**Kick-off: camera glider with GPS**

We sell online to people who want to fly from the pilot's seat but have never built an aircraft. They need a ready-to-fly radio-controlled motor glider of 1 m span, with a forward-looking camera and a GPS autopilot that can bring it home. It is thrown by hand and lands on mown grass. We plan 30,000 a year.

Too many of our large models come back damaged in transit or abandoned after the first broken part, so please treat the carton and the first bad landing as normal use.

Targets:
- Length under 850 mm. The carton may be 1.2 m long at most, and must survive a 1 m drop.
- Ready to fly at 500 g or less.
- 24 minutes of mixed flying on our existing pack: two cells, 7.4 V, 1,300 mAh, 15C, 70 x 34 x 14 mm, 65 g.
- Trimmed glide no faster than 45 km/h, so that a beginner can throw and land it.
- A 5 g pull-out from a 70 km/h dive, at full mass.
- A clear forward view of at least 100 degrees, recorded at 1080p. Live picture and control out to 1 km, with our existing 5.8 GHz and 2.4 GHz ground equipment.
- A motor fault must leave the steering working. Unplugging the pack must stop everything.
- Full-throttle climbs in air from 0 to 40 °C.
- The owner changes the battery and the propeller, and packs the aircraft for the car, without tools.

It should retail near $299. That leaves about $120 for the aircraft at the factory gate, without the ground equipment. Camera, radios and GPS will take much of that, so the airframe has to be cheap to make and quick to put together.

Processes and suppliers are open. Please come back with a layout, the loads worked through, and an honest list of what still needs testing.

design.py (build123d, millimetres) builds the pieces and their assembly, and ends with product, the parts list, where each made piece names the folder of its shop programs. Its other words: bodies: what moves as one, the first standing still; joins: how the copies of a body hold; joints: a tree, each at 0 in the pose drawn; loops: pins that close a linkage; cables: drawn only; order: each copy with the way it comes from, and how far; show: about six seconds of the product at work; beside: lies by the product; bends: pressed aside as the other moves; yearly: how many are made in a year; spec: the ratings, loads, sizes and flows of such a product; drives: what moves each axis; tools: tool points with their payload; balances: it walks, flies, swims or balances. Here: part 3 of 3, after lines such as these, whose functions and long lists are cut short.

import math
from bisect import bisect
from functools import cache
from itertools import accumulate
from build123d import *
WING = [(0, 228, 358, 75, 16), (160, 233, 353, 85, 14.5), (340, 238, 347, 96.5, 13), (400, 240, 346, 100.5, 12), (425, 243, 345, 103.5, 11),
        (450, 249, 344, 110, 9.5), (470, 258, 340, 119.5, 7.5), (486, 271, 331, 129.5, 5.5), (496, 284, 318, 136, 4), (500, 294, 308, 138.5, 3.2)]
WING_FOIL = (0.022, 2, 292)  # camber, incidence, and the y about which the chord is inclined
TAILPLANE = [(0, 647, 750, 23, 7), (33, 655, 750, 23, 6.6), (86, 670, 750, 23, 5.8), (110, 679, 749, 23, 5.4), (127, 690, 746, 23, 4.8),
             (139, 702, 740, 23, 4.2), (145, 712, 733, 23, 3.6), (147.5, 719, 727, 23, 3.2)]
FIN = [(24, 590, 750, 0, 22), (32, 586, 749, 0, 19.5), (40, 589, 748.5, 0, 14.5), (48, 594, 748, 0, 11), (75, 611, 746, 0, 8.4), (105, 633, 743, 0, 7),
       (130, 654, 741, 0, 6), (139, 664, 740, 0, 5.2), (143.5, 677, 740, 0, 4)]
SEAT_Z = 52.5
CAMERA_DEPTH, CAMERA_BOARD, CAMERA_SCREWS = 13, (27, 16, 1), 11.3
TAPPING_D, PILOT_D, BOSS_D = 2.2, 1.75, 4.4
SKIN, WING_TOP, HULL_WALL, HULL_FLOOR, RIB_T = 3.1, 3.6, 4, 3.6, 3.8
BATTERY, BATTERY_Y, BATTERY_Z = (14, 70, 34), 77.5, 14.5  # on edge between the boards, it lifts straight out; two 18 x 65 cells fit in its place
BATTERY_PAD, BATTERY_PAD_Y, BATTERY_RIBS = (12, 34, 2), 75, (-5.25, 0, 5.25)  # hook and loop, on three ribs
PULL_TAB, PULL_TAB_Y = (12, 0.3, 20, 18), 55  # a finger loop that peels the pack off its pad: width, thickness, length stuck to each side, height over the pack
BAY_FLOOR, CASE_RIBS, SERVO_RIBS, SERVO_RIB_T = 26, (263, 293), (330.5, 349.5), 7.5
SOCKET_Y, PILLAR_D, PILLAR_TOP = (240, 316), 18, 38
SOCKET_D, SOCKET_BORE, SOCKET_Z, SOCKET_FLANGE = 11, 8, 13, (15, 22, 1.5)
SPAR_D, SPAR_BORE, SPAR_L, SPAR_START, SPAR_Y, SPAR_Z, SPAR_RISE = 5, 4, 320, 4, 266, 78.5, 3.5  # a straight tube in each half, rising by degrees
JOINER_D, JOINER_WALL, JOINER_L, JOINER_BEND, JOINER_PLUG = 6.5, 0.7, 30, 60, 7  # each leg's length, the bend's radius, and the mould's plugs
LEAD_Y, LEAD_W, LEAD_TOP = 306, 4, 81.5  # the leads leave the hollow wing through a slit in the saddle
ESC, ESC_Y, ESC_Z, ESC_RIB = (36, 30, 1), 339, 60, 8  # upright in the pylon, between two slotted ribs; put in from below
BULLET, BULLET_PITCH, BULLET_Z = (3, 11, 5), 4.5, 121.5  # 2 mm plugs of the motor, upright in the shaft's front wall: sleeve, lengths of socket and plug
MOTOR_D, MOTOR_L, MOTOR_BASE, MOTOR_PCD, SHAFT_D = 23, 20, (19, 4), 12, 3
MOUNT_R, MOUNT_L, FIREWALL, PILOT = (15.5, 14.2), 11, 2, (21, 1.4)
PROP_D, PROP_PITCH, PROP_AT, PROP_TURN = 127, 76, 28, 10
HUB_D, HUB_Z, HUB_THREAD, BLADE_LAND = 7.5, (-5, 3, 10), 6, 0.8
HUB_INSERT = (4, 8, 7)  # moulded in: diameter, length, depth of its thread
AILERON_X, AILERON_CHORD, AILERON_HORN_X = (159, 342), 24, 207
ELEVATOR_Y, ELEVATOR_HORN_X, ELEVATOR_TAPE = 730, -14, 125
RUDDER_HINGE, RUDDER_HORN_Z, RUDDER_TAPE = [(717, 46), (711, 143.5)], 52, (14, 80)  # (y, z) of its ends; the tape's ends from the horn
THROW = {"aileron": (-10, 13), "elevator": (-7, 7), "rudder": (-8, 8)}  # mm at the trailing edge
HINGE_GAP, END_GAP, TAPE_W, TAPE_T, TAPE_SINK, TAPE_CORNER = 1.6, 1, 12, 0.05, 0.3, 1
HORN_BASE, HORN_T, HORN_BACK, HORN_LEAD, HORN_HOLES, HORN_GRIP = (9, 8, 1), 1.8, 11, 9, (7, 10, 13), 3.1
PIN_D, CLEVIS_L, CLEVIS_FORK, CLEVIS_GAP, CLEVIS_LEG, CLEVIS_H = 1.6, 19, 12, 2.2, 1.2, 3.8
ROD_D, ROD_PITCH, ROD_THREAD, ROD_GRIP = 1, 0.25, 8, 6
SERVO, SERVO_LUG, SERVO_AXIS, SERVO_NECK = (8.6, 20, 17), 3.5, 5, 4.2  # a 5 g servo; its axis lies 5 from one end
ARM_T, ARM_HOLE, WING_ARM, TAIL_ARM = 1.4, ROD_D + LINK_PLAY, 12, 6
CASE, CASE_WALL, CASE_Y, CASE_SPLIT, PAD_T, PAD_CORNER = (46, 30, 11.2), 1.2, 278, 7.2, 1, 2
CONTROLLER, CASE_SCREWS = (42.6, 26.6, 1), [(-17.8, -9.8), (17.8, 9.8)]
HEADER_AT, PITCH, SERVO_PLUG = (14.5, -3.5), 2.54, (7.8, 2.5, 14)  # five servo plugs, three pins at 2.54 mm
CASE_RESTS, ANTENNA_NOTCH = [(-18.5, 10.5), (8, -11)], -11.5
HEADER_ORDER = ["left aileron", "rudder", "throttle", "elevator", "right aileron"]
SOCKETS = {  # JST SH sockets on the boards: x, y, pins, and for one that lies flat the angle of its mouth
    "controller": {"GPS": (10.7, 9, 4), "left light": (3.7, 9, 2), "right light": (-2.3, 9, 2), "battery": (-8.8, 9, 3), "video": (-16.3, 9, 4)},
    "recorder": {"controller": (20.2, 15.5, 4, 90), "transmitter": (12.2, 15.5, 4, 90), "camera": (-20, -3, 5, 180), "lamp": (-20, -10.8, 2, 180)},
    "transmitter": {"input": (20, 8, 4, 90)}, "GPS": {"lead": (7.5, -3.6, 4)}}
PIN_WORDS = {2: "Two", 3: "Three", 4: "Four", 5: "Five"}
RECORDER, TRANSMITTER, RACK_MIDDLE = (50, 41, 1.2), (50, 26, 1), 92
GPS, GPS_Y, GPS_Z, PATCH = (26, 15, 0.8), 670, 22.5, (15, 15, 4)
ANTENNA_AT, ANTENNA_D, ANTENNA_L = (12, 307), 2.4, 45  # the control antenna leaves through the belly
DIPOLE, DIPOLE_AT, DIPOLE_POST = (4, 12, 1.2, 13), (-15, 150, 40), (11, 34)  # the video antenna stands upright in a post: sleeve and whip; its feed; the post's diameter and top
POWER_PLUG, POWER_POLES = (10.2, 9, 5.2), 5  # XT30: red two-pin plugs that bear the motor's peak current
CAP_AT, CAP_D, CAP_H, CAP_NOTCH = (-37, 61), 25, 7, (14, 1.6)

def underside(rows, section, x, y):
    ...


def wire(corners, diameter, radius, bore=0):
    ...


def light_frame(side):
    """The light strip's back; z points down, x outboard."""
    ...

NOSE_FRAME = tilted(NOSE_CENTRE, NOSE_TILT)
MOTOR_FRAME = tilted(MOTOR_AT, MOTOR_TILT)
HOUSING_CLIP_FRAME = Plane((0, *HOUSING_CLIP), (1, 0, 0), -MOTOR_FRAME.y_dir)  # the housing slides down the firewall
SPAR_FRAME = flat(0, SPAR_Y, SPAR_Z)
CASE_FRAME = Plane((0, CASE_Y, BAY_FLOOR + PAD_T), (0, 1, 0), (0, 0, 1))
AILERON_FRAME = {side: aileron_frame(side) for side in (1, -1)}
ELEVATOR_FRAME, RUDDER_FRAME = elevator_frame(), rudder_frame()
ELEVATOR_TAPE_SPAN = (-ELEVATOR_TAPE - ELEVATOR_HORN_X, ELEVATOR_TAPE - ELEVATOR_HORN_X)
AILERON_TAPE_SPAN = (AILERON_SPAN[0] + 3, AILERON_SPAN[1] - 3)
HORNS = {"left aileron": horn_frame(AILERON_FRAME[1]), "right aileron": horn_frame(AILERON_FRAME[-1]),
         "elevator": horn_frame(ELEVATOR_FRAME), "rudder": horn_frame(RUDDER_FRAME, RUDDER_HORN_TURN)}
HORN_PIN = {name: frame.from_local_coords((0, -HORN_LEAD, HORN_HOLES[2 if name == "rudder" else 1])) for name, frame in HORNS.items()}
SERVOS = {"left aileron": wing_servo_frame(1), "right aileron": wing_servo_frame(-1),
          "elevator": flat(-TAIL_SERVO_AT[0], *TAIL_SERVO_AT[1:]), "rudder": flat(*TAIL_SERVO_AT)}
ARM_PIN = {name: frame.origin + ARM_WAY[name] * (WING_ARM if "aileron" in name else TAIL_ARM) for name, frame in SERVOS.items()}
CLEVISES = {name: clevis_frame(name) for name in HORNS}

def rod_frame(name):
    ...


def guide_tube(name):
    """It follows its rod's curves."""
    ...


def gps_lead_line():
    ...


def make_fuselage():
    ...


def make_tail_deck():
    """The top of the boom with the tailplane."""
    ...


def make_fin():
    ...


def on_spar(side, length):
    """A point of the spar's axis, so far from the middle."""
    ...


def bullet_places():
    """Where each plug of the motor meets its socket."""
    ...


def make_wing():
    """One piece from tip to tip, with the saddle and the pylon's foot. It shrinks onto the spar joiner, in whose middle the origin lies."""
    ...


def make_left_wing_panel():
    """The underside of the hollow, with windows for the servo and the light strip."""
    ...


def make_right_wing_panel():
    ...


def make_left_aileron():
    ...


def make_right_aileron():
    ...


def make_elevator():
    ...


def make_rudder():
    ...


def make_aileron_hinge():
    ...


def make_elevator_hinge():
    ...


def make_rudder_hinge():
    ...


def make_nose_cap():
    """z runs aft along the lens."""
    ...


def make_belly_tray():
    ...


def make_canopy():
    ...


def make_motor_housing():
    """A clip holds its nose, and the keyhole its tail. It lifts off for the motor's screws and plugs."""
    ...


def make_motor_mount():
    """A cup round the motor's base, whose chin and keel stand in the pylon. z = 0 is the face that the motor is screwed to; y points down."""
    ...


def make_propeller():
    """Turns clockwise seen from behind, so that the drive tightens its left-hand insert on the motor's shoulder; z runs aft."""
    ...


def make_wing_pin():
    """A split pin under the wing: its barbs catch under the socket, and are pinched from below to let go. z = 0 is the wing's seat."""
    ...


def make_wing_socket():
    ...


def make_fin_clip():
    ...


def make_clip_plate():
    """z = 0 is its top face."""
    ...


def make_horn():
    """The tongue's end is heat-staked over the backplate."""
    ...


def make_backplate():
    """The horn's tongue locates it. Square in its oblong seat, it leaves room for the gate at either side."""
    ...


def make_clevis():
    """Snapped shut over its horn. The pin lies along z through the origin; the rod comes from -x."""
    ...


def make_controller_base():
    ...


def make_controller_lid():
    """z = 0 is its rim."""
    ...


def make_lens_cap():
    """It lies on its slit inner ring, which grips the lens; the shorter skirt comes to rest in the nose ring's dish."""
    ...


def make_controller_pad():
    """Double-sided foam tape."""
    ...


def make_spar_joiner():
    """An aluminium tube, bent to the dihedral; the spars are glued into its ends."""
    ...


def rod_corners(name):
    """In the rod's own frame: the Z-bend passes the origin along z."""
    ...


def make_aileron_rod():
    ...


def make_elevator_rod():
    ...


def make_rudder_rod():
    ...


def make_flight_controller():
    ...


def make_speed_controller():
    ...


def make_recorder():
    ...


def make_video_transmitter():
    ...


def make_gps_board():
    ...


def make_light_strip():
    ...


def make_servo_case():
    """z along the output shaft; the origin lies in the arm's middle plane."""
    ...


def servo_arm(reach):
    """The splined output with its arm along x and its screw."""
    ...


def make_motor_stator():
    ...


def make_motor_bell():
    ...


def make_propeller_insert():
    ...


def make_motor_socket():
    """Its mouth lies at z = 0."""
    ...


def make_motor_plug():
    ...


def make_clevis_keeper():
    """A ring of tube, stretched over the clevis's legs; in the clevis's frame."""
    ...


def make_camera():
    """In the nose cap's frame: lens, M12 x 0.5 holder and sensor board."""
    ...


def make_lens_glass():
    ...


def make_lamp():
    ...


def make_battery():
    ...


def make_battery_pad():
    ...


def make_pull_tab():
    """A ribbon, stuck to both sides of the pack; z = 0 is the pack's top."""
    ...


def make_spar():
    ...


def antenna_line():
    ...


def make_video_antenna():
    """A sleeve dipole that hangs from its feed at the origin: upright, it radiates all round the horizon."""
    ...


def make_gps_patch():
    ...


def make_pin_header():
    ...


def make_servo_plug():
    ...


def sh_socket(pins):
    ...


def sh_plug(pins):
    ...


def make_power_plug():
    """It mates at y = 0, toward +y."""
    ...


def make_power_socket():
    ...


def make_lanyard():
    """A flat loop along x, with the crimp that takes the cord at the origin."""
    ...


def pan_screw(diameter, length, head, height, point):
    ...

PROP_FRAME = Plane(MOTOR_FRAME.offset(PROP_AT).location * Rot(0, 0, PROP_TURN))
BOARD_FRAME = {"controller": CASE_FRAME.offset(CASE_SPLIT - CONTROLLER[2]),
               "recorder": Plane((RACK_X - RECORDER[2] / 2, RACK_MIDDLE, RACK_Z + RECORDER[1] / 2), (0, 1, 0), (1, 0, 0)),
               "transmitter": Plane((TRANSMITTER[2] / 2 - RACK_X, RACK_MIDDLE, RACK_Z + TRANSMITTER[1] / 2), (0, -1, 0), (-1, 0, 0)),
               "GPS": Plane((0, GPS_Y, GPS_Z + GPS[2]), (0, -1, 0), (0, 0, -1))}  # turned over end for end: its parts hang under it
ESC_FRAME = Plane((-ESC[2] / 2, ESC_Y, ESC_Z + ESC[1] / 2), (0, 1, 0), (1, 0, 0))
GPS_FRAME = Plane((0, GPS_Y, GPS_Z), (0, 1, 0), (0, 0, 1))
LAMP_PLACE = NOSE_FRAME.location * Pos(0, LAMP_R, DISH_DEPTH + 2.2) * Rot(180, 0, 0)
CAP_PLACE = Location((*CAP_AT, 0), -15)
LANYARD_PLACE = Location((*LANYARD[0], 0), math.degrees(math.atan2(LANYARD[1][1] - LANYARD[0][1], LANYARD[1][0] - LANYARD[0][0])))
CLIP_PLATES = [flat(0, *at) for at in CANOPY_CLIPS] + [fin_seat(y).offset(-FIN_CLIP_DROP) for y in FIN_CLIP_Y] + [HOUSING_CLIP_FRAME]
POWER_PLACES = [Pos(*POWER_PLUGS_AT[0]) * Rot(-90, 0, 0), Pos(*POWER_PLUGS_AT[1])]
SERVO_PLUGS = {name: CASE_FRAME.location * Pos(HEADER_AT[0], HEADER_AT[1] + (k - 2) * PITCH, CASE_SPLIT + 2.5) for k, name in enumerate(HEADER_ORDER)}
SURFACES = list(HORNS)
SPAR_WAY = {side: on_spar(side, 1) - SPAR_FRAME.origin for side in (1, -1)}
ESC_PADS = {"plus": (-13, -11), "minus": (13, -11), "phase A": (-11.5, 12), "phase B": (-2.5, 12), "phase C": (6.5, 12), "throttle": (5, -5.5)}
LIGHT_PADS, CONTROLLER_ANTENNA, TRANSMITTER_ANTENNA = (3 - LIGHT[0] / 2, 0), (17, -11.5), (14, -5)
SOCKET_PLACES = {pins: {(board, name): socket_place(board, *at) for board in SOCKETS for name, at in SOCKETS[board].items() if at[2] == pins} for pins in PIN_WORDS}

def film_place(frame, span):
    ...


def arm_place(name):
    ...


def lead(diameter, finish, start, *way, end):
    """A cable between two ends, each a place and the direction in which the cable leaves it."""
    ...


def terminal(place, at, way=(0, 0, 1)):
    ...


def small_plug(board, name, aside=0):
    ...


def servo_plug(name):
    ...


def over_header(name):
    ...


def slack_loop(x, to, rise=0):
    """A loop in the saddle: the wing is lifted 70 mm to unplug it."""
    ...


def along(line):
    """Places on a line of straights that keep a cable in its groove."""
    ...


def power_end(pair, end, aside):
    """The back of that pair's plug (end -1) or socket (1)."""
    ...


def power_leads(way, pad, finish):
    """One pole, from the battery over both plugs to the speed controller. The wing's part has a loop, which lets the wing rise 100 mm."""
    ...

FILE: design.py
def sense_lead():
    """The pack's voltage, from the plus pole of the battery's socket to pin 1 of the flight controller's plug, whose other two cavities stay empty."""
    return lead(0.6, "red rubber", power_end(0, 1, -POWER_POLES / 2 - 1.5), (-4.2, 125.2, 32.5), (-3.7, 138, 30), (3.6, 175, 41.5), (3.6, 197, 42.5),
                (3.6, 222, 44), (4.1, 240, 47), (0.6, 251, 50), (-7, 264.9, 50.4), end=small_plug("controller", "battery", -1))


def video_lead(k, finish):
    """From recorder to transmitter: outside the boards, and across on the bridge, behind the battery's way out."""
    d = 0.65 * (k - 1.5)
    return lead(0.6, finish, small_plug("recorder", "transmitter", k - 1.5), (15.5, 106 + d, 65.5 - d), (17.5, 112 + d, 58), (13, 118 + d, 49.5), (0, 118 + d, 48.5), (-10, 118 + d, 48.6),
                (-14.5 - d, 111, 49.5), (-14.5 - d, 84, 52.5), (-13.3, 75 - d, 52.3 + d), end=small_plug("transmitter", "input", k - 1.5))


def wing_leads(side, name):
    """The servo's and the light strip's leads lie side by side in the hollow wing, behind its ribs."""
    def inside(x, y=LEAD_Y):
        return underside(WING, WING_FOIL, side * x, y) + (0, 0, SKIN + 1.8)
    inboard, apart = [*(inside(x) for x in (160, 148, 120, 80, 50, 34)), Vector(side * 20, LEAD_Y, inside(34).Z)], Vector(0, 0.65, 0)
    servo = terminal(SERVOS[f"{name} aileron"], (0, 0, -SERVO_NECK - SERVO[2]), (0, 0, -1))
    plug, light = servo_plug(f"{name} aileron"), small_plug("controller", f"{name} light")
    return [lead(1.1, "brown rubber", servo, *(p - apart for p in inboard), *slack_loop(side * 12.5, plug[0]), end=plug),
            lead(0.9, "white rubber", terminal(light_frame(side), (*LIGHT_PADS, 0), (-1, 0, -1)), inside(226, 297), inside(214, 308), inside(190, 309), *(p + apart for p in inboard),
                 *slack_loop(side * 10.5, light[0], 2), end=light)]


def tail_servo_lead(side, name):
    start = terminal(SERVOS[name], (side * 2.5, -SERVO_AXIS, -SERVO_NECK - SERVO[2] + 7), (side * 0.2, -1, 0.4))
    return lead(1.1, "brown rubber", start, (side * 12.5, 323, 35), (side * 11.5, 316, 41.5), *over_header(name), end=servo_plug(name))


def motor_leads(k, pad):
    """One phase: from the board to its socket, and from its plug through the firewall to the winding."""
    at = Pos(bullet_places()[k + 1])
    start = terminal(ESC_FRAME, (*ESC_PADS[pad], ESC[2]), (0, 1, 0.8))
    return [lead(1.4, "black rubber", start, (3.5 + k, 329.5 + 4.5 * (k + 1), 97), end=terminal(at, (0, 0, -BULLET[1]), (0, 0, -1))),
            lead(1.4, "black rubber", terminal(at, (0, 0, BULLET[2])), (4 * k, 332.5, 132.5), (2.5 * k, 341, 127), MOTOR_FRAME.from_local_coords((1.5 * k, 8, -7)),
                 MOTOR_FRAME.from_local_coords((1.5 * k, 7.9, 0)), end=terminal(MOTOR_FRAME, (1.45 * k, 7.2, MOTOR_BASE[1] + 2), (0, 0, -1)))]


def gps_lead(way, finish):
    """A twisted pair through the boom, pin to pin: the red one for the supply (pins 1, 2), the white one for the data (3, 4).
    The bow in the skid lets its plug be drawn up through the deck."""
    aside = Vector(0.55 * way, 0, 0.2)
    points = [Vector(3.6, 660, 10), Vector(3.6, 650, 6.5), Vector(4.5, 632, 8), *along(gps_lead_line()[::-1]), Vector(8, 344, 49), Vector(0, 334, 49.5), Vector(-5, 324, 48), Vector(-7.5, 300, 48)]
    points.insert(3, gps_lead_line()[-1] + (0, 2, 0))
    return lead(1, finish, small_plug("GPS", "lead", way), *(p + aside for p in points), end=small_plug("controller", "GPS", way))

# 7.4 V: the battery (19.5 A at most) feeds the speed controller over two red plugs (15 A, 30 A peak) and wire of 0.5 mm2; pulling either stops everything.
#   On that board the 5 V converter comes first. Behind it a 15 A fuse and a shunt feed the bridge alone, so a fault of the motor leaves the controls alive.
#   The speed controller holds the motor to 12 A, and cuts it back when the board passes 75 C or the cells run low. It never brakes, which would loosen the propeller.
# A sense lead, short-proof by a 10k resistor in its sleeve, takes the pack's voltage to the flight controller.
#   It returns by the throttle lead's ground, which is that board's only one: a second ground would carry part of the motor's current.
#   The pack is charged outside, by a balance lead that is not drawn
# Motor: three phase leads with 2 mm plugs from the speed controller's bridge, 8 A, 12 A at most; it senses the rotor by back EMF.
# 5 V, 3 A: from the speed controller's converter, which regulates down to 5.5 V in, over the throttle lead to the flight controller's header.
#   From there: four servos (5 V, ground, pulse), two light strips (switched, 60 mA each), the GPS board (5 V, serial),
#   and the recorder (5 V, serial), which feeds the camera (USB 2.0, composite video), the red lamp and the video transmitter (composite video).
# 3.3 V: a regulator on each board but the light strips.
# A bead of glue, not drawn, relieves each soldered lead and holds the video leads on the bridge.
CABLES = [
    *power_leads(1, "minus", "black rubber"), *power_leads(-1, "plus", "red rubber"), sense_lead(),
    *(cable for k, pad in zip((-1, 0, 1), ("phase A", "phase B", "phase C")) for cable in motor_leads(k, pad)),
    lead(1.1, "orange rubber", terminal(ESC_FRAME, (*ESC_PADS["throttle"], ESC[2]), (-0.3, -1, 1)), (5, 337, 60), (5.5, 326, 52), (6, 316, 49), (6, 306, 56),
         *slack_loop(5, servo_plug("throttle")[0]), end=servo_plug("throttle")),
    *wing_leads(1, "left"), *wing_leads(-1, "right"), tail_servo_lead(1, "rudder"), tail_servo_lead(-1, "elevator"),
    gps_lead(-1, "red rubber"), gps_lead(1, "white rubber"),
    lead(1.2, "grey rubber", small_plug("recorder", "controller"), (12.5, 120, 67), (12, 136, 52), (10, 165, 43), (6.5, 196, 40), (6.5, 222, 41), (6.5, 240, 43), (2, 250, 45.5), (-7, 256.5, 46.5),
         end=small_plug("controller", "video")),
    *(video_lead(k, finish) for k, finish in enumerate(("red rubber", "black rubber", "yellow rubber", "white rubber"))),
    lead(1.2, "black rubber", terminal(NOSE_FRAME, (2, 0, CAMERA_DEPTH + CAMERA_BOARD[2] + 2)), (6.5, 22, 35), (11, 30, 36), (12, 50, 37), end=small_plug("recorder", "camera")),
    *(lead(0.6, finish, terminal(LAMP_PLACE, (way * 1.25, 0, -4), (0, 0, -1)), (5 + way / 2, 18, 25), (10.5, 28, 27 + way / 2), (12, 50, 29.5 + way / 2), end=small_plug("recorder", "lamp", way / 2))
      for way, finish in ((1, "red rubber"), (-1, "black rubber"))),
    lead(1.1, "grey rubber", terminal(BOARD_FRAME["transmitter"], (*TRANSMITTER_ANTENNA, TRANSMITTER[2]), (-1, 0.3, 0.8)), (-16.5, 92, 33), (-18.5, 106, 45), (-18.5, 118, 49.5), (-16, 140, 49.5),
         end=terminal(Pos(*DIPOLE_AT), (0, 0, 0))),
    lead(0.8, "grey rubber", terminal(BOARD_FRAME["controller"], (*CONTROLLER_ANTENNA, CONTROLLER[2]), (1, 0, 0.3)), (-ANTENNA_NOTCH, 301, 34.4), (*ANTENNA_AT, BAY_FLOOR + 5), (*ANTENNA_AT, BAY_FLOOR),
         *(Vector(antenna_line()[1]) + (0, y, z) for y, z in ((0, 14), (0, 7.2), (2.1, 2.1), (7.2, 0), (14, 0))), end=terminal(Pos(*antenna_line()[2]), (0, -2, 0), (0, -1, 0))),
    *(lead(0.6, "black rubber", terminal(LANYARD_PLACE, (0, way * 0.4, 2), (-1, 0, 0)), (-16.5, 102, 1.5), (-19, 88, 2), (-32, 68, 9.5), end=terminal(CAP_PLACE, (way * 2, -5, CAP_H - 0.5)))
      for way in (1, -1))]

# ================================================================ assembly
if __name__ == "__main__":
    horn, backplate, clevis, keeper, spar = make_horn(), make_backplate(), make_clevis(), make_clevis_keeper(), make_spar()
    servo_case, long_arm, short_arm = make_servo_case(), servo_arm(WING_ARM), servo_arm(TAIL_ARM)
    aileron_rod, aileron_hinge, light_strip = make_aileron_rod(), make_aileron_hinge(), make_light_strip()
    wing_pin, wing_socket, clip_plate, fin_clip = make_wing_pin(), make_wing_socket(), make_clip_plate(), make_fin_clip()
    servo_plug_body, power_plug, power_socket = make_servo_plug(), make_power_plug(), make_power_socket()
    small_sockets, small_plugs = ({pins: make(pins) for pins in PIN_WORDS} for make in (sh_socket, sh_plug))
    motor_socket, motor_plug = make_motor_socket(), make_motor_plug()
    motor_screw = pan_screw(2, 5, 4, 1.6, (0.75, 0.25))
    camera_screw, case_screw = (pan_screw(TAPPING_D, length, 4.2, 1.8, (0.2, 1.76)) for length in (6.5, 9.5))
    assembly = Compound(children=[
        Location() * make_fuselage(),  # Fuselage-1
        Location() * make_tail_deck(),  # Tail deck-1
        Location() * make_fin(),  # Fin-1
        SPAR_FRAME.location * make_wing(),  # Wing-1
        Location() * make_left_wing_panel(),  # Left wing panel-1
        Location() * make_right_wing_panel(),  # Right wing panel-1
        SPAR_FRAME.location * make_spar_joiner(),  # Spar joiner-1
        *[Plane(on_spar(side, SPAR_START), z_dir=SPAR_WAY[side]).location * spar for side in (1, -1)],  # Spar
        Location() * make_canopy(),  # Canopy-1
        Location() * make_belly_tray(),  # Belly tray-1
        NOSE_FRAME.location * make_nose_cap(),  # Nose cap-1
        NOSE_FRAME.location * make_camera(),  # Camera-1
        NOSE_FRAME.location * make_lens_glass(),  # Lens glass-1
        *[NOSE_FRAME.location * Pos(way * CAMERA_SCREWS, 0, CAMERA_DEPTH + CAMERA_BOARD[2]) * camera_screw for way in (1, -1)],  # Camera screw
        LAMP_PLACE * make_lamp(),  # Lamp-1
        *[Pos(0, y, SEAT_Z) * wing_pin for y in SOCKET_Y],  # Wing pin
        *[Pos(0, y, SOCKET_Z) * wing_socket for y in SOCKET_Y],  # Wing socket
        *[frame.location * clip_plate for frame in CLIP_PLATES],  # Clip plate
        *[frame.location * fin_clip for frame in CLIP_PLATES[2:4]],  # Fin clip
        Location() * make_motor_housing(),  # Motor housing-1
        MOTOR_FRAME.location * make_motor_mount(),  # Motor mount-1
        MOTOR_FRAME.location * make_motor_stator(),  # Motor stator-1
        MOTOR_FRAME.location * make_motor_bell(),  # Motor bell-1
        *[MOTOR_FRAME.location * Rot(0, 0, 45 + 90 * k) * Pos(MOTOR_PCD / 2, 0, -FIREWALL) * Rot(180, 0, 0) * motor_screw for k in range(4)],  # Motor screw
        *[Pos(at) * motor_socket for at in bullet_places()],  # Motor socket
        *[Pos(at) * motor_plug for at in bullet_places()],  # Motor plug
        PROP_FRAME.location * make_propeller(),  # Propeller-1
        PROP_FRAME.location * make_propeller_insert(),  # Propeller insert-1
        AILERON_FRAME[1].location * make_left_aileron(),  # Left aileron-1
        AILERON_FRAME[-1].location * make_right_aileron(),  # Right aileron-1
        ELEVATOR_FRAME.location * make_elevator(),  # Elevator-1
        RUDDER_FRAME.location * make_rudder(),  # Rudder-1
        *[film_place(AILERON_FRAME[side], [side * u for u in AILERON_TAPE_SPAN]) * aileron_hinge for side in (1, -1)],  # Aileron hinge
        film_place(ELEVATOR_FRAME, ELEVATOR_TAPE_SPAN) * make_elevator_hinge(),  # Elevator hinge-1
        film_place(RUDDER_FRAME, RUDDER_TAPE) * make_rudder_hinge(),  # Rudder hinge-1
        *[HORNS[name].location * horn for name in SURFACES],  # Horn
        *[HORNS[name].offset(-HORN_GRIP - HORN_BASE[2]).location * backplate for name in SURFACES],  # Backplate
        *[CLEVISES[name].location * clevis for name in SURFACES],  # Clevis
        *[CLEVISES[name].location * keeper for name in SURFACES],  # Clevis keeper
        *[rod_frame(name).location * aileron_rod for name in SURFACES[:2]],  # Aileron rod
        rod_frame("elevator").location * make_elevator_rod(),  # Elevator rod-1
        rod_frame("rudder").location * make_rudder_rod(),  # Rudder rod-1
        Location() * guide_tube("elevator"),  # Elevator guide-1
        Location() * guide_tube("rudder"),  # Rudder guide-1
        *[SERVOS[name].location * servo_case for name in SURFACES[:2]],  # Wing servo
        *[arm_place(name) * long_arm for name in SURFACES[:2]],  # Wing servo arm
        *[SERVOS[name].location * servo_case for name in SURFACES[2:]],  # Tail servo
        *[arm_place(name) * short_arm for name in SURFACES[2:]],  # Tail servo arm
        *[light_frame(side).location * light_strip for side in (1, -1)],  # Light strip
        ESC_FRAME.location * make_speed_controller(),  # Speed controller-1
        CASE_FRAME.offset(-PAD_T).location * make_controller_pad(),  # Controller pad-1
        CASE_FRAME.location * make_controller_base(),  # Controller base-1
        BOARD_FRAME["controller"].location * make_flight_controller(),  # Flight controller-1
        CASE_FRAME.offset(CASE_SPLIT).location * make_controller_lid(),  # Controller lid-1
        *[CASE_FRAME.location * Pos(x, y, CASE[2]) * case_screw for x, y in CASE_SCREWS],  # Case screw
        CASE_FRAME.location * Pos(*HEADER_AT, CASE_SPLIT) * make_pin_header(),  # Pin header-1
        *[place * servo_plug_body for place in SERVO_PLUGS.values()],  # Servo plug
        *[place * small_sockets[2] for place in SOCKET_PLACES[2].values()],  # Two-pin socket
        *[place * small_plugs[2] for place in SOCKET_PLACES[2].values()],  # Two-pin plug
        *[place * small_sockets[3] for place in SOCKET_PLACES[3].values()],  # Three-pin socket
        *[place * small_plugs[3] for place in SOCKET_PLACES[3].values()],  # Three-pin plug
        *[place * small_sockets[4] for place in SOCKET_PLACES[4].values()],  # Four-pin socket
        *[place * small_plugs[4] for place in SOCKET_PLACES[4].values()],  # Four-pin plug
        *[place * small_sockets[5] for place in SOCKET_PLACES[5].values()],  # Five-pin socket
        *[place * small_plugs[5] for place in SOCKET_PLACES[5].values()],  # Five-pin plug
        BOARD_FRAME["recorder"].location * make_recorder(),  # Recorder-1
        BOARD_FRAME["transmitter"].location * make_video_transmitter(),  # Video transmitter-1
        Pos(*DIPOLE_AT) * make_video_antenna(),  # Video antenna-1
        Location() * wire(antenna_line(), ANTENNA_D, 7.2, 1.4),  # Antenna sleeve-1
        GPS_FRAME.location * make_gps_board(),  # GPS board-1
        GPS_FRAME.offset(GPS[2]).location * make_gps_patch(),  # GPS patch-1
        Pos(0, BATTERY_Y, BATTERY_Z) * make_battery(),  # Battery-1
        Pos(0, BATTERY_PAD_Y, BATTERY_Z - BATTERY_PAD[2]) * make_battery_pad(),  # Battery pad-1
        Pos(0, PULL_TAB_Y, BATTERY_Z + BATTERY[2]) * make_pull_tab(),  # Pull tab-1
        *[place * power_plug for place in POWER_PLACES],  # Power plug
        *[place * power_socket for place in POWER_PLACES],  # Power socket
        CAP_PLACE * make_lens_cap(),  # Lens cap-1
        LANYARD_PLACE * make_lanyard(),  # Lanyard-1
    ])

# ================================================================ product
WHITE, IVORY, BLACK = "#f4f4f6 plastic", "#eeece6 plastic", "#1b1b1d plastic"
SERVO_NAME = "micro servo 5 g, 5 V, 0.08 N m, 0.11 s per 60 degrees"
MOTOR_NAME = "brushless outrunner motor 1812, 3200 rpm/V, 7.4 V, 8 A, 23 x 20, shaft with M3 left-hand thread"
CAMERA_NAME = "camera module 1080p with video processor and frame memory, H.264 over USB 2.0 and composite video out, 120 degree M12 lens, 5 V"
SERVO_TORQUE, SERVO_SPEED = 0.08, 545
# For each control surface: its kind, frame, chord, and its copies of surface, hinge, rod, servo and arm.
CONTROLS = {
    "left aileron": ("aileron", AILERON_FRAME[1], AILERON_CHORD, "Left aileron-1", "Aileron hinge-1", "Aileron rod-1", "Wing servo-1", "Wing servo arm-1"),
    "right aileron": ("aileron", AILERON_FRAME[-1], AILERON_CHORD, "Right aileron-1", "Aileron hinge-2", "Aileron rod-2", "Wing servo-2", "Wing servo arm-2"),
    "elevator": ("elevator", ELEVATOR_FRAME, TAILPLANE[0][2] - ELEVATOR_Y, "Elevator-1", "Elevator hinge-1", "Elevator rod-1", "Tail servo-1", "Tail servo arm-1"),
    "rudder": ("rudder", RUDDER_FRAME, FIN[3][2] - RUDDER_HINGE[0][0], "Rudder-1", "Rudder hinge-1", "Rudder rod-1", "Tail servo-2", "Tail servo arm-2")}
CARRIER = {"aileron": "Wing-1", "elevator": "Tail deck-1", "rudder": "Fin-1"}
BOARD_COPY = {"controller": "Flight controller-1", "recorder": "Recorder-1", "transmitter": "Video transmitter-1", "GPS": "GPS board-1"}
SMALL_PLUGS = {key: (f"{word}-pin socket-{k}", f"{word}-pin plug-{k}", Plane(place).z_dir)
               for pins, word in PIN_WORDS.items() for k, (key, place) in enumerate(SOCKET_PLACES[pins].items(), 1)}
SHAFT_THREAD = {"d": SHAFT_D, "pitch": 0.5, "left": True}


def made(material, finish, **more):
    return {"material": material, "finish": finish, **more}


def pushrod(name, **more):
    before, end = rod_corners(name)[-2:]
    thread = {"male": True, "d": ROD_D, "pitch": ROD_PITCH, "from": list(end + (before - end).normalized() * ROD_THREAD), "to": list(end)}
    return made("stainless spring steel 301", "stainless steel", threads=[thread], **more)


MADE = {
    **{name: made("foam", WHITE) for name in ("Fuselage", "Tail deck", "Fin", "Wing", "Left wing panel", "Right wing panel", "Left aileron", "Right aileron", "Elevator", "Rudder")},
    **{name: made("ABS", IVORY) for name in ("Nose cap", "Belly tray", "Motor housing", "Fin clip")},
    "Motor mount": made("PA6-GF30", IVORY), "Horn": made("PA6-GF30", IVORY, set=True), "Spar joiner": made("aluminium 6061-T6", "aluminium"),
    **{name: made("PA6", IVORY) for name in ("Wing pin", "Wing socket", "Clip plate", "Backplate")},
    "Canopy": made("ABS", "#26262a plastic"),
    "Propeller": made("PA6-GF30", IVORY),
    "Controller base": made("ABS", BLACK), "Controller lid": made("ABS", BLACK), "Controller pad": made("foam", "grey plastic"), "Lens cap": made("HDPE", WHITE),
    **{name: made("PET", WHITE, flexible=True) for name in ("Aileron hinge", "Elevator hinge", "Rudder hinge")},
    "Clevis": made("PA6", IVORY, flexible=True, set=True, threads=[{"male": False, "d": ROD_D, "pitch": ROD_PITCH, "from": [-CLEVIS_L, 0, 0], "to": [-CLEVIS_FORK, 0, 0]}]),
    "Aileron rod": pushrod("left aileron"), "Elevator rod": pushrod("elevator", flexible=True), "Rudder rod": pushrod("rudder", flexible=True),
    **{name: made("FR4", "green plastic") for name in ("Flight controller", "Speed controller", "Recorder", "Video transmitter", "GPS board")},
    "Light strip": made("FR4", "white plastic")}

BOUGHT = {
    "Spar": {"bought": "carbon fibre tube 5 x 4 x 320", "finish": BLACK, "grams": 3.5},
    "Camera": {"bought": CAMERA_NAME, "finish": BLACK, "grams": 9},
    "Lens glass": {"bought": CAMERA_NAME, "finish": "#2b2d45 plastic", "material": "glass", "grams": 0.2},
    "Camera screw": {"bought": "TAPPING 2.2x6.5"}, "Case screw": {"bought": "TAPPING 2.2x9.5"},
    "Motor screw": {"bought": "ISO7045 M2x5"},  # put in with thread locker
    "Lamp": {"bought": "LED 3", "finish": "#b0203c plastic"},
    "Motor stator": {"bought": MOTOR_NAME, "finish": "copper", "grams": 10, "threads": [
        {"male": False, "d": 2, "pitch": 0.4, "from": [*at, 0], "to": [*at, MOTOR_BASE[1]]}
        for at in ((a * MOTOR_PCD / 8 ** 0.5, b * MOTOR_PCD / 8 ** 0.5) for a in (1, -1) for b in (1, -1))]},
    "Motor bell": {"bought": MOTOR_NAME, "finish": "chrome", "grams": 9, "threads": [
        {"male": True, **SHAFT_THREAD, "from": [0, 0, PROP_AT + HUB_Z[0]], "to": [0, 0, PROP_AT + HUB_Z[0] + HUB_THREAD]}]},
    "Propeller insert": {"bought": "knurled blind brass insert for moulding in, M3 left-hand thread, 4 x 8", "finish": "brass", "grams": 0.4, "threads": [
        {"male": False, **SHAFT_THREAD, "from": [0, 0, HUB_Z[0]], "to": [0, 0, HUB_Z[0] + HUB_INSERT[2]]}]},
    **{f"Motor {part}": {"bought": f"2 mm bullet connector {part}, sleeved, 20 A", "finish": BLACK, "grams": 0.2} for part in ("socket", "plug")},
    "Clevis keeper": {"bought": "silicone tube 4 x 3, 4 long", "finish": WHITE, "material": "silicone", "grams": 0.03},
    **{f"{where} servo": {"bought": f"{SERVO_NAME}, {arm} arm", "finish": BLACK, "grams": 4.7} for where, arm in (("Wing", "long"), ("Tail", "short"))},
    **{f"{where} servo arm": {"bought": f"{SERVO_NAME}, {arm} arm", "finish": WHITE, "grams": 0.3} for where, arm in (("Wing", "long"), ("Tail", "short"))},
    **{name: {"bought": "nylon guide tube 2.4 x 1.4", "finish": "#3a3a38 plastic", "material": "PA6", "grams": 1, "flexible": True} for name in ("Elevator guide", "Rudder guide")},
    "Antenna sleeve": {"bought": "nylon tube 2.4 x 1.4, over the 2.4 GHz antenna", "finish": WHITE, "material": "PA6", "grams": 0.3, "flexible": True},
    "Video antenna": {"bought": "5.8 GHz sleeve dipole antenna", "finish": "brass", "grams": 1.5},
    "GPS patch": {"bought": "ceramic GPS patch antenna 15 x 15 x 4", "finish": "#c9b79c plastic", "grams": 4.5},
    "Battery": {"bought": "lithium polymer battery 2S 7.4 V 1300 mAh 15C", "finish": "#2a2f3a plastic", "grams": 65},
    "Battery pad": {"bought": "self-adhesive hook-and-loop fastener, 12 x 34", "finish": BLACK, "material": "fabric", "grams": 0.3},
    "Pull tab": {"bought": "self-adhesive ribbon pull tab, 12 wide", "finish": "#202022 plastic", "material": "fabric", "grams": 0.1},
    "Pin header": {"bought": "pin header connector, 3 x 5 pins, 2.54 mm", "finish": BLACK, "grams": 1},
    "Servo plug": {"bought": "servo plug with key rib, 3 pins, 2.54 mm", "finish": BLACK, "grams": 0.4},
    **{f"{word}-pin {part}": {"bought": f"JST SH {part}, {pins} pins", "finish": IVORY, "grams": 0.1} for pins, word in PIN_WORDS.items() for part in ("socket", "plug")},
    **{f"Power {part}": {"bought": f"XT30 {part}, 2 pins, 15 A, 30 A peak", "finish": "red plastic", "grams": 0.9} for part in ("socket", "plug")},
    "Lanyard": {"bought": "wrist lanyard", "finish": "#202022 plastic", "material": "fabric", "grams": 1}}

bodies, joints, loops, drives, linkage_joins, throws = {"frame": ["Fuselage-1"], "propeller": ["Motor bell-1", "Propeller-1", "Propeller insert-1"]}, [], [], [], [], {}
for k, (name, (kind, frame, chord, surface, film, rod, servo, arm)) in enumerate(CONTROLS.items(), 1):
    hinge = frame.from_local_coords((0, 0, -TAPE_T / 2))
    throws[name] = [round(math.degrees(math.asin(mm / chord)), 1) for mm in THROW[kind]]
    leverage = abs(frame.to_local_coords(HORN_PIN[name]).Z) / (ARM_PIN[name] - SERVOS[name].origin).length
    bodies |= {name: [surface, f"Horn-{k}", f"Backplate-{k}"], f"{name} arm": [arm], f"{name} rod": [rod, f"Clevis-{k}", f"Clevis keeper-{k}"]}
    joints += [{"name": name, "type": "hinge", "on": "frame", "moves": name, "at": hinge, "axis": frame.x_dir, "range": throws[name], "flexes": film},
               {"name": f"{name} servo", "type": "hinge", "on": "frame", "moves": f"{name} arm", "at": SERVOS[name].origin, "axis": SERVOS[name].z_dir},
               {"name": f"{name} rod", "type": "hinge" if kind == "aileron" else "ball", "on": f"{name} arm", "moves": f"{name} rod", "at": ARM_PIN[name], "axis": SERVOS[name].z_dir}]
    loops += [{"between": [f"{name} rod", name], "at": HORN_PIN[name], "axis": HORNS[name].x_dir, **({} if kind == "aileron" else {"type": "ball"})}]
    drives += [{"joint": name, "by": [servo, arm], "rated": round(0.5 * SERVO_TORQUE * leverage, 3), "peak": round(SERVO_TORQUE * leverage, 3), "speed": round(SERVO_SPEED / leverage)}]
    linkage_joins += [[film, CARRIER[kind], "glue"], [film, surface, "glue"], [f"Horn-{k}", surface, "glue"], [f"Horn-{k}", f"Backplate-{k}", "stake"],
                      [f"Clevis keeper-{k}", f"Clevis-{k}", "press"], [servo, "Wing-1" if kind == "aileron" else "Fuselage-1", "glue"]]


def put(copies, way=None, travel=30, **more):
    return {"put": copies.split(", "), **({"from": list(way), "travel": travel} if way is not None else {}), **more}


def group(name, *steps):
    return {"group": name, "steps": list(steps)}


def with_sockets(board, *more):
    """A board, and the sockets that are soldered to it."""
    sockets = [SMALL_PLUGS[board, name][0] for name in SOCKETS[board]]
    return group(board, put(BOARD_COPY[board]), put(", ".join([*sockets, *more]), BOARD_FRAME[board].z_dir, 10))


def plugs_of(board, *names):
    return [put(plug, way, 6) for _, plug, way in (SMALL_PLUGS[board, name] for name in names or SOCKETS[board])]


def servo_plugs(*names):
    return [put(f"Servo plug-{HEADER_ORDER.index(name) + 1}", UP, 10) for name in names]


def hinged(name):
    """Horn and backplate go on the surface, the surface on its wing, and the film over both."""
    k, (_, frame, _, surface, film, *_) = SURFACES.index(name) + 1, CONTROLS[name]
    return [group(name, put(surface), put(f"Horn-{k}", HORNS[name].z_dir, 10), put(f"Backplate-{k}", -HORNS[name].z_dir, 10)),
            put(f"@{name}", frame.y_dir, 40), put(film, -frame.z_dir, 2)]


def linked(name):
    """A tail rod is fed from the bay through its guide, threaded end first. The Z-bend is hooked into the servo's arm;
    keeper and clevis go on the rod, the clevis is snapped shut over its horn, and the keeper is slid over its legs."""
    k = SURFACES.index(name) + 1
    return [put(CONTROLS[name][5], in_place="threaded"),  # an aileron rod is only twisted into its arm
            put(f"Clevis-{k}", in_place="opened"), put(f"Clevis keeper-{k}", in_place="threaded")]


UP, DOWN, AFT = (0, 0, 1), (0, 0, -1), (0, 1, 0)
ORDER = [
    put("Fuselage-1"), put("Wing socket-1, Wing socket-2", DOWN, 45), put("Clip plate-1", UP, 10), put("Antenna sleeve-1", DOWN, 30),
    put("Tail servo-1, Tail servo arm-1", UP, 40), put("Tail servo-2, Tail servo arm-2", UP, 40), put("Elevator guide-1", UP, 30), put("Rudder guide-1", UP, 30),
    # The GPS lead is plugged in from under the deck, and laid in the open boom before the deck closes it.
    group("deck", put("Tail deck-1"), put("Clip plate-3, Clip plate-4", CLIP_PLATES[2].z_dir, 12),
          with_sockets("GPS"), put("@GPS", UP, 20), put("GPS patch-1", UP, 10), *plugs_of("GPS")), put("@deck", UP, 40),
    *hinged("elevator"), *linked("elevator"),
    group("fin", put("Fin-1"), put("Fin clip-1, Fin clip-2", -CLIP_PLATES[2].z_dir, 10), *hinged("rudder")), put("@fin", CLIP_PLATES[2].z_dir, 20), *linked("rudder"),
    group("tray", put("Belly tray-1"), put("Battery pad-1", UP, 20)), put("@tray", DOWN, 25), put("Video antenna-1", UP, 25),
    group("nose", put("Nose cap-1"), put("Lamp-1", NOSE_FRAME.z_dir, 25), put("Camera-1, Lens glass-1", NOSE_FRAME.z_dir, 25), put("Camera screw-1, Camera screw-2", NOSE_FRAME.z_dir, 15)),
    put("@nose", -NOSE_FRAME.z_dir, 25),
    with_sockets("recorder"), put("@recorder", UP, 50), *plugs_of("recorder"), with_sockets("transmitter"), put("@transmitter", UP, 50), *plugs_of("transmitter"),
    put("Controller pad-1", UP, 35),
    group("case", put("Controller base-1"), with_sockets("controller", "Pin header-1"), put("@controller", UP, 15), put("Controller lid-1", UP, 15), put("Case screw-1, Case screw-2", UP, 15)),
    put("@case", UP, 35), put("Power socket-1", UP, 50), put("Power plug-2", UP, 50), *plugs_of("controller", "GPS", "battery", "video"), *servo_plugs("elevator", "rudder"),
    group("motor", put("Motor mount-1"), put("Motor stator-1, Motor bell-1", MOTOR_FRAME.z_dir, 20),
          put("Motor screw-1, Motor screw-2, Motor screw-3, Motor screw-4", -MOTOR_FRAME.z_dir, 10)),
    # The leads of servo and light strip are laid in the open wing before its panel closes it.
    group("wing", put("Spar joiner-1"), put("Wing-1", in_place="poured"), put("Speed controller-1", DOWN, 45), put("Motor socket-1, Motor socket-2, Motor socket-3", UP, 15),
          put("Wing pin-1, Wing pin-2", DOWN, 20), put("Clip plate-2", UP, 15), put("Clip plate-5", HOUSING_CLIP_FRAME.z_dir, 15),
          *(step for k, side, panel in ((1, 1, "Left wing panel-1"), (2, -1, "Right wing panel-1")) for step in (
              put(f"Spar-{k}", path=[list(SPAR_WAY[side] * (JOINER_L + 2)), [0, 0, -20]]), put(f"Wing servo-{k}, Wing servo arm-{k}", -AILERON_FRAME[side].z_dir, 20),
              group(f"panel {k}", put(panel), put(f"Light strip-{k}", light_frame(side).z_dir, 10)), put(f"@panel {k}", DOWN, 25), *hinged(SURFACES[k - 1]), *linked(SURFACES[k - 1]))),
          put("@motor", UP, 30), put("Motor plug-1, Motor plug-2, Motor plug-3", UP, 10)),
    # The wing is held over the bay, its leads are plugged in, and it is pressed home.
    *plugs_of("controller", "left light", "right light"), *servo_plugs("left aileron", "throttle", "right aileron"), put("Power socket-2", AFT, 6), put("@wing", UP, 60),
    put("Motor housing-1", HOUSING_CLIP_FRAME.z_dir, 35),
    # The propeller comes from its mould with the insert in it, and is screwed on.
    group("propeller", put("Propeller insert-1"), put("Propeller-1", MOTOR_FRAME.z_dir, 15)), put("@propeller", MOTOR_FRAME.z_dir, 15),
    group("battery", put("Battery-1"), put("Pull tab-1", UP, 25)), put("@battery", UP, 60), put("Power plug-1", UP, 6), put("Canopy-1", UP, 30),
    put("Lens cap-1", UP, 5), put("Lanyard-1", UP, 5)]

product = {
    "name": "FPV GPS motor glider, 1 m span",
    "yearly": 30000,
    "pieces": {**{name: {"folder": name.lower().replace(" ", "_"), **piece} for name, piece in MADE.items()}, **BOUGHT},
    "bodies": bodies,
    "joins": [
        *linkage_joins,
        # Sockets, pins and clip plates are glued with their mates clipped in, which takes up the foam's tolerance.
        *([copy, "Fuselage-1", "glue"] for copy in ("Tail deck-1", "Nose cap-1", "Belly tray-1", "Wing socket-1", "Wing socket-2", "Clip plate-1", "Controller pad-1",
                                                    "Antenna sleeve-1", "Elevator guide-1", "Power socket-1", "Power plug-2", "Video antenna-1")),
        *([copy, "Wing-1", "glue"] for copy in ("Wing pin-1", "Wing pin-2", "Clip plate-2", "Left wing panel-1", "Right wing panel-1", "Spar-1", "Spar-2",
                                                "Speed controller-1", "Motor mount-1", "Clip plate-5", "Motor socket-1", "Motor socket-2", "Motor socket-3")),
        *([copy, "Tail deck-1", "glue"] for copy in ("Clip plate-3", "Clip plate-4", "GPS board-1", "Rudder guide-1")),
        *([copy, "Belly tray-1", "glue"] for copy in ("Recorder-1", "Video transmitter-1", "Battery pad-1")),
        ["Wing-1", "Spar joiner-1", "overmould"], ["Spar-1", "Spar joiner-1", "glue"], ["Spar-2", "Spar joiner-1", "glue"],
        ["Light strip-1", "Left wing panel-1", "glue"], ["Light strip-2", "Right wing panel-1", "glue"],
        ["Battery-1", "Battery pad-1", "glue"],  # the loop half is stuck to the pack, which peels off the hook half
        ["Pull tab-1", "Battery-1", "glue"], ["Propeller-1", "Propeller insert-1", "overmould"],
        ["Motor housing-1", "Motor mount-1", "snap"], ["Motor housing-1", "Clip plate-5", "snap"], ["Lamp-1", "Nose cap-1", "glue"], ["Controller base-1", "Controller pad-1", "glue"],
        ["Lens glass-1", "Camera-1", "glue"], ["GPS patch-1", "GPS board-1", "solder"], ["Pin header-1", "Flight controller-1", "solder"],
        *(join for k in (1, 2) for join in ([f"Wing pin-{k}", f"Wing socket-{k}", "snap"], ["Canopy-1", f"Clip plate-{k}", "snap"], [f"Fin clip-{k}", "Fin-1", "glue"],
                                            [f"Fin clip-{k}", f"Clip plate-{k + 2}", "snap"])),
        *([f"Power plug-{k}", f"Power socket-{k}", "press"] for k in (1, 2)), *([f"Motor plug-{k}", f"Motor socket-{k}", "press"] for k in (1, 2, 3)),
        *(join for (board, _), (socket, plug, _) in SMALL_PLUGS.items() for join in ([socket, BOARD_COPY[board], "solder"], [plug, socket, "press"])),
        *([f"Servo plug-{k}", "Pin header-1", "press"] for k in range(1, 6))],
    "joints": [*joints, {"name": "propeller", "type": "hinge", "on": "frame", "moves": "propeller", "at": MOTOR_FRAME.origin, "axis": -MOTOR_FRAME.z_dir}],
    "loops": loops,
    "bends": [[f"{name} rod-1", f"{name} guide-1"] for name in ("Elevator", "Rudder")],
    "drives": [*drives, {"joint": "propeller", "by": ["Motor stator-1", "Motor bell-1"], "rated": 0.02, "peak": 0.033, "speed": 23700 * 6}],
    "tools": [{"on": "Camera-1", "at": NOSE_FRAME.origin, "payload_kg": 0}],
    "balances": True,
    "beside": ["Lens cap-1", "Lanyard-1"],
    "cables": CABLES,
    "order": ORDER,
    "show": [{"move": {"propeller": 720 * k, **move}, "seconds": 1, "steady": True} for k, move in enumerate((
        {"left aileron": throws["left aileron"][0], "right aileron": throws["right aileron"][1], "rudder": throws["rudder"][1]},
        {"left aileron": throws["left aileron"][1], "right aileron": throws["right aileron"][0], "rudder": throws["rudder"][0]},
        {"left aileron": 0, "right aileron": 0, "rudder": 0, "elevator": throws["elevator"][1]},
        {"elevator": throws["elevator"][0]},
        {"elevator": 0, "rudder": throws["rudder"][1]},
        {"rudder": 0}), 1)],
    "spec": {"size": [1000, 750, None], "grams": 391, "volts": 7.4, "watts": 23, "run_hours": 0.4},
}
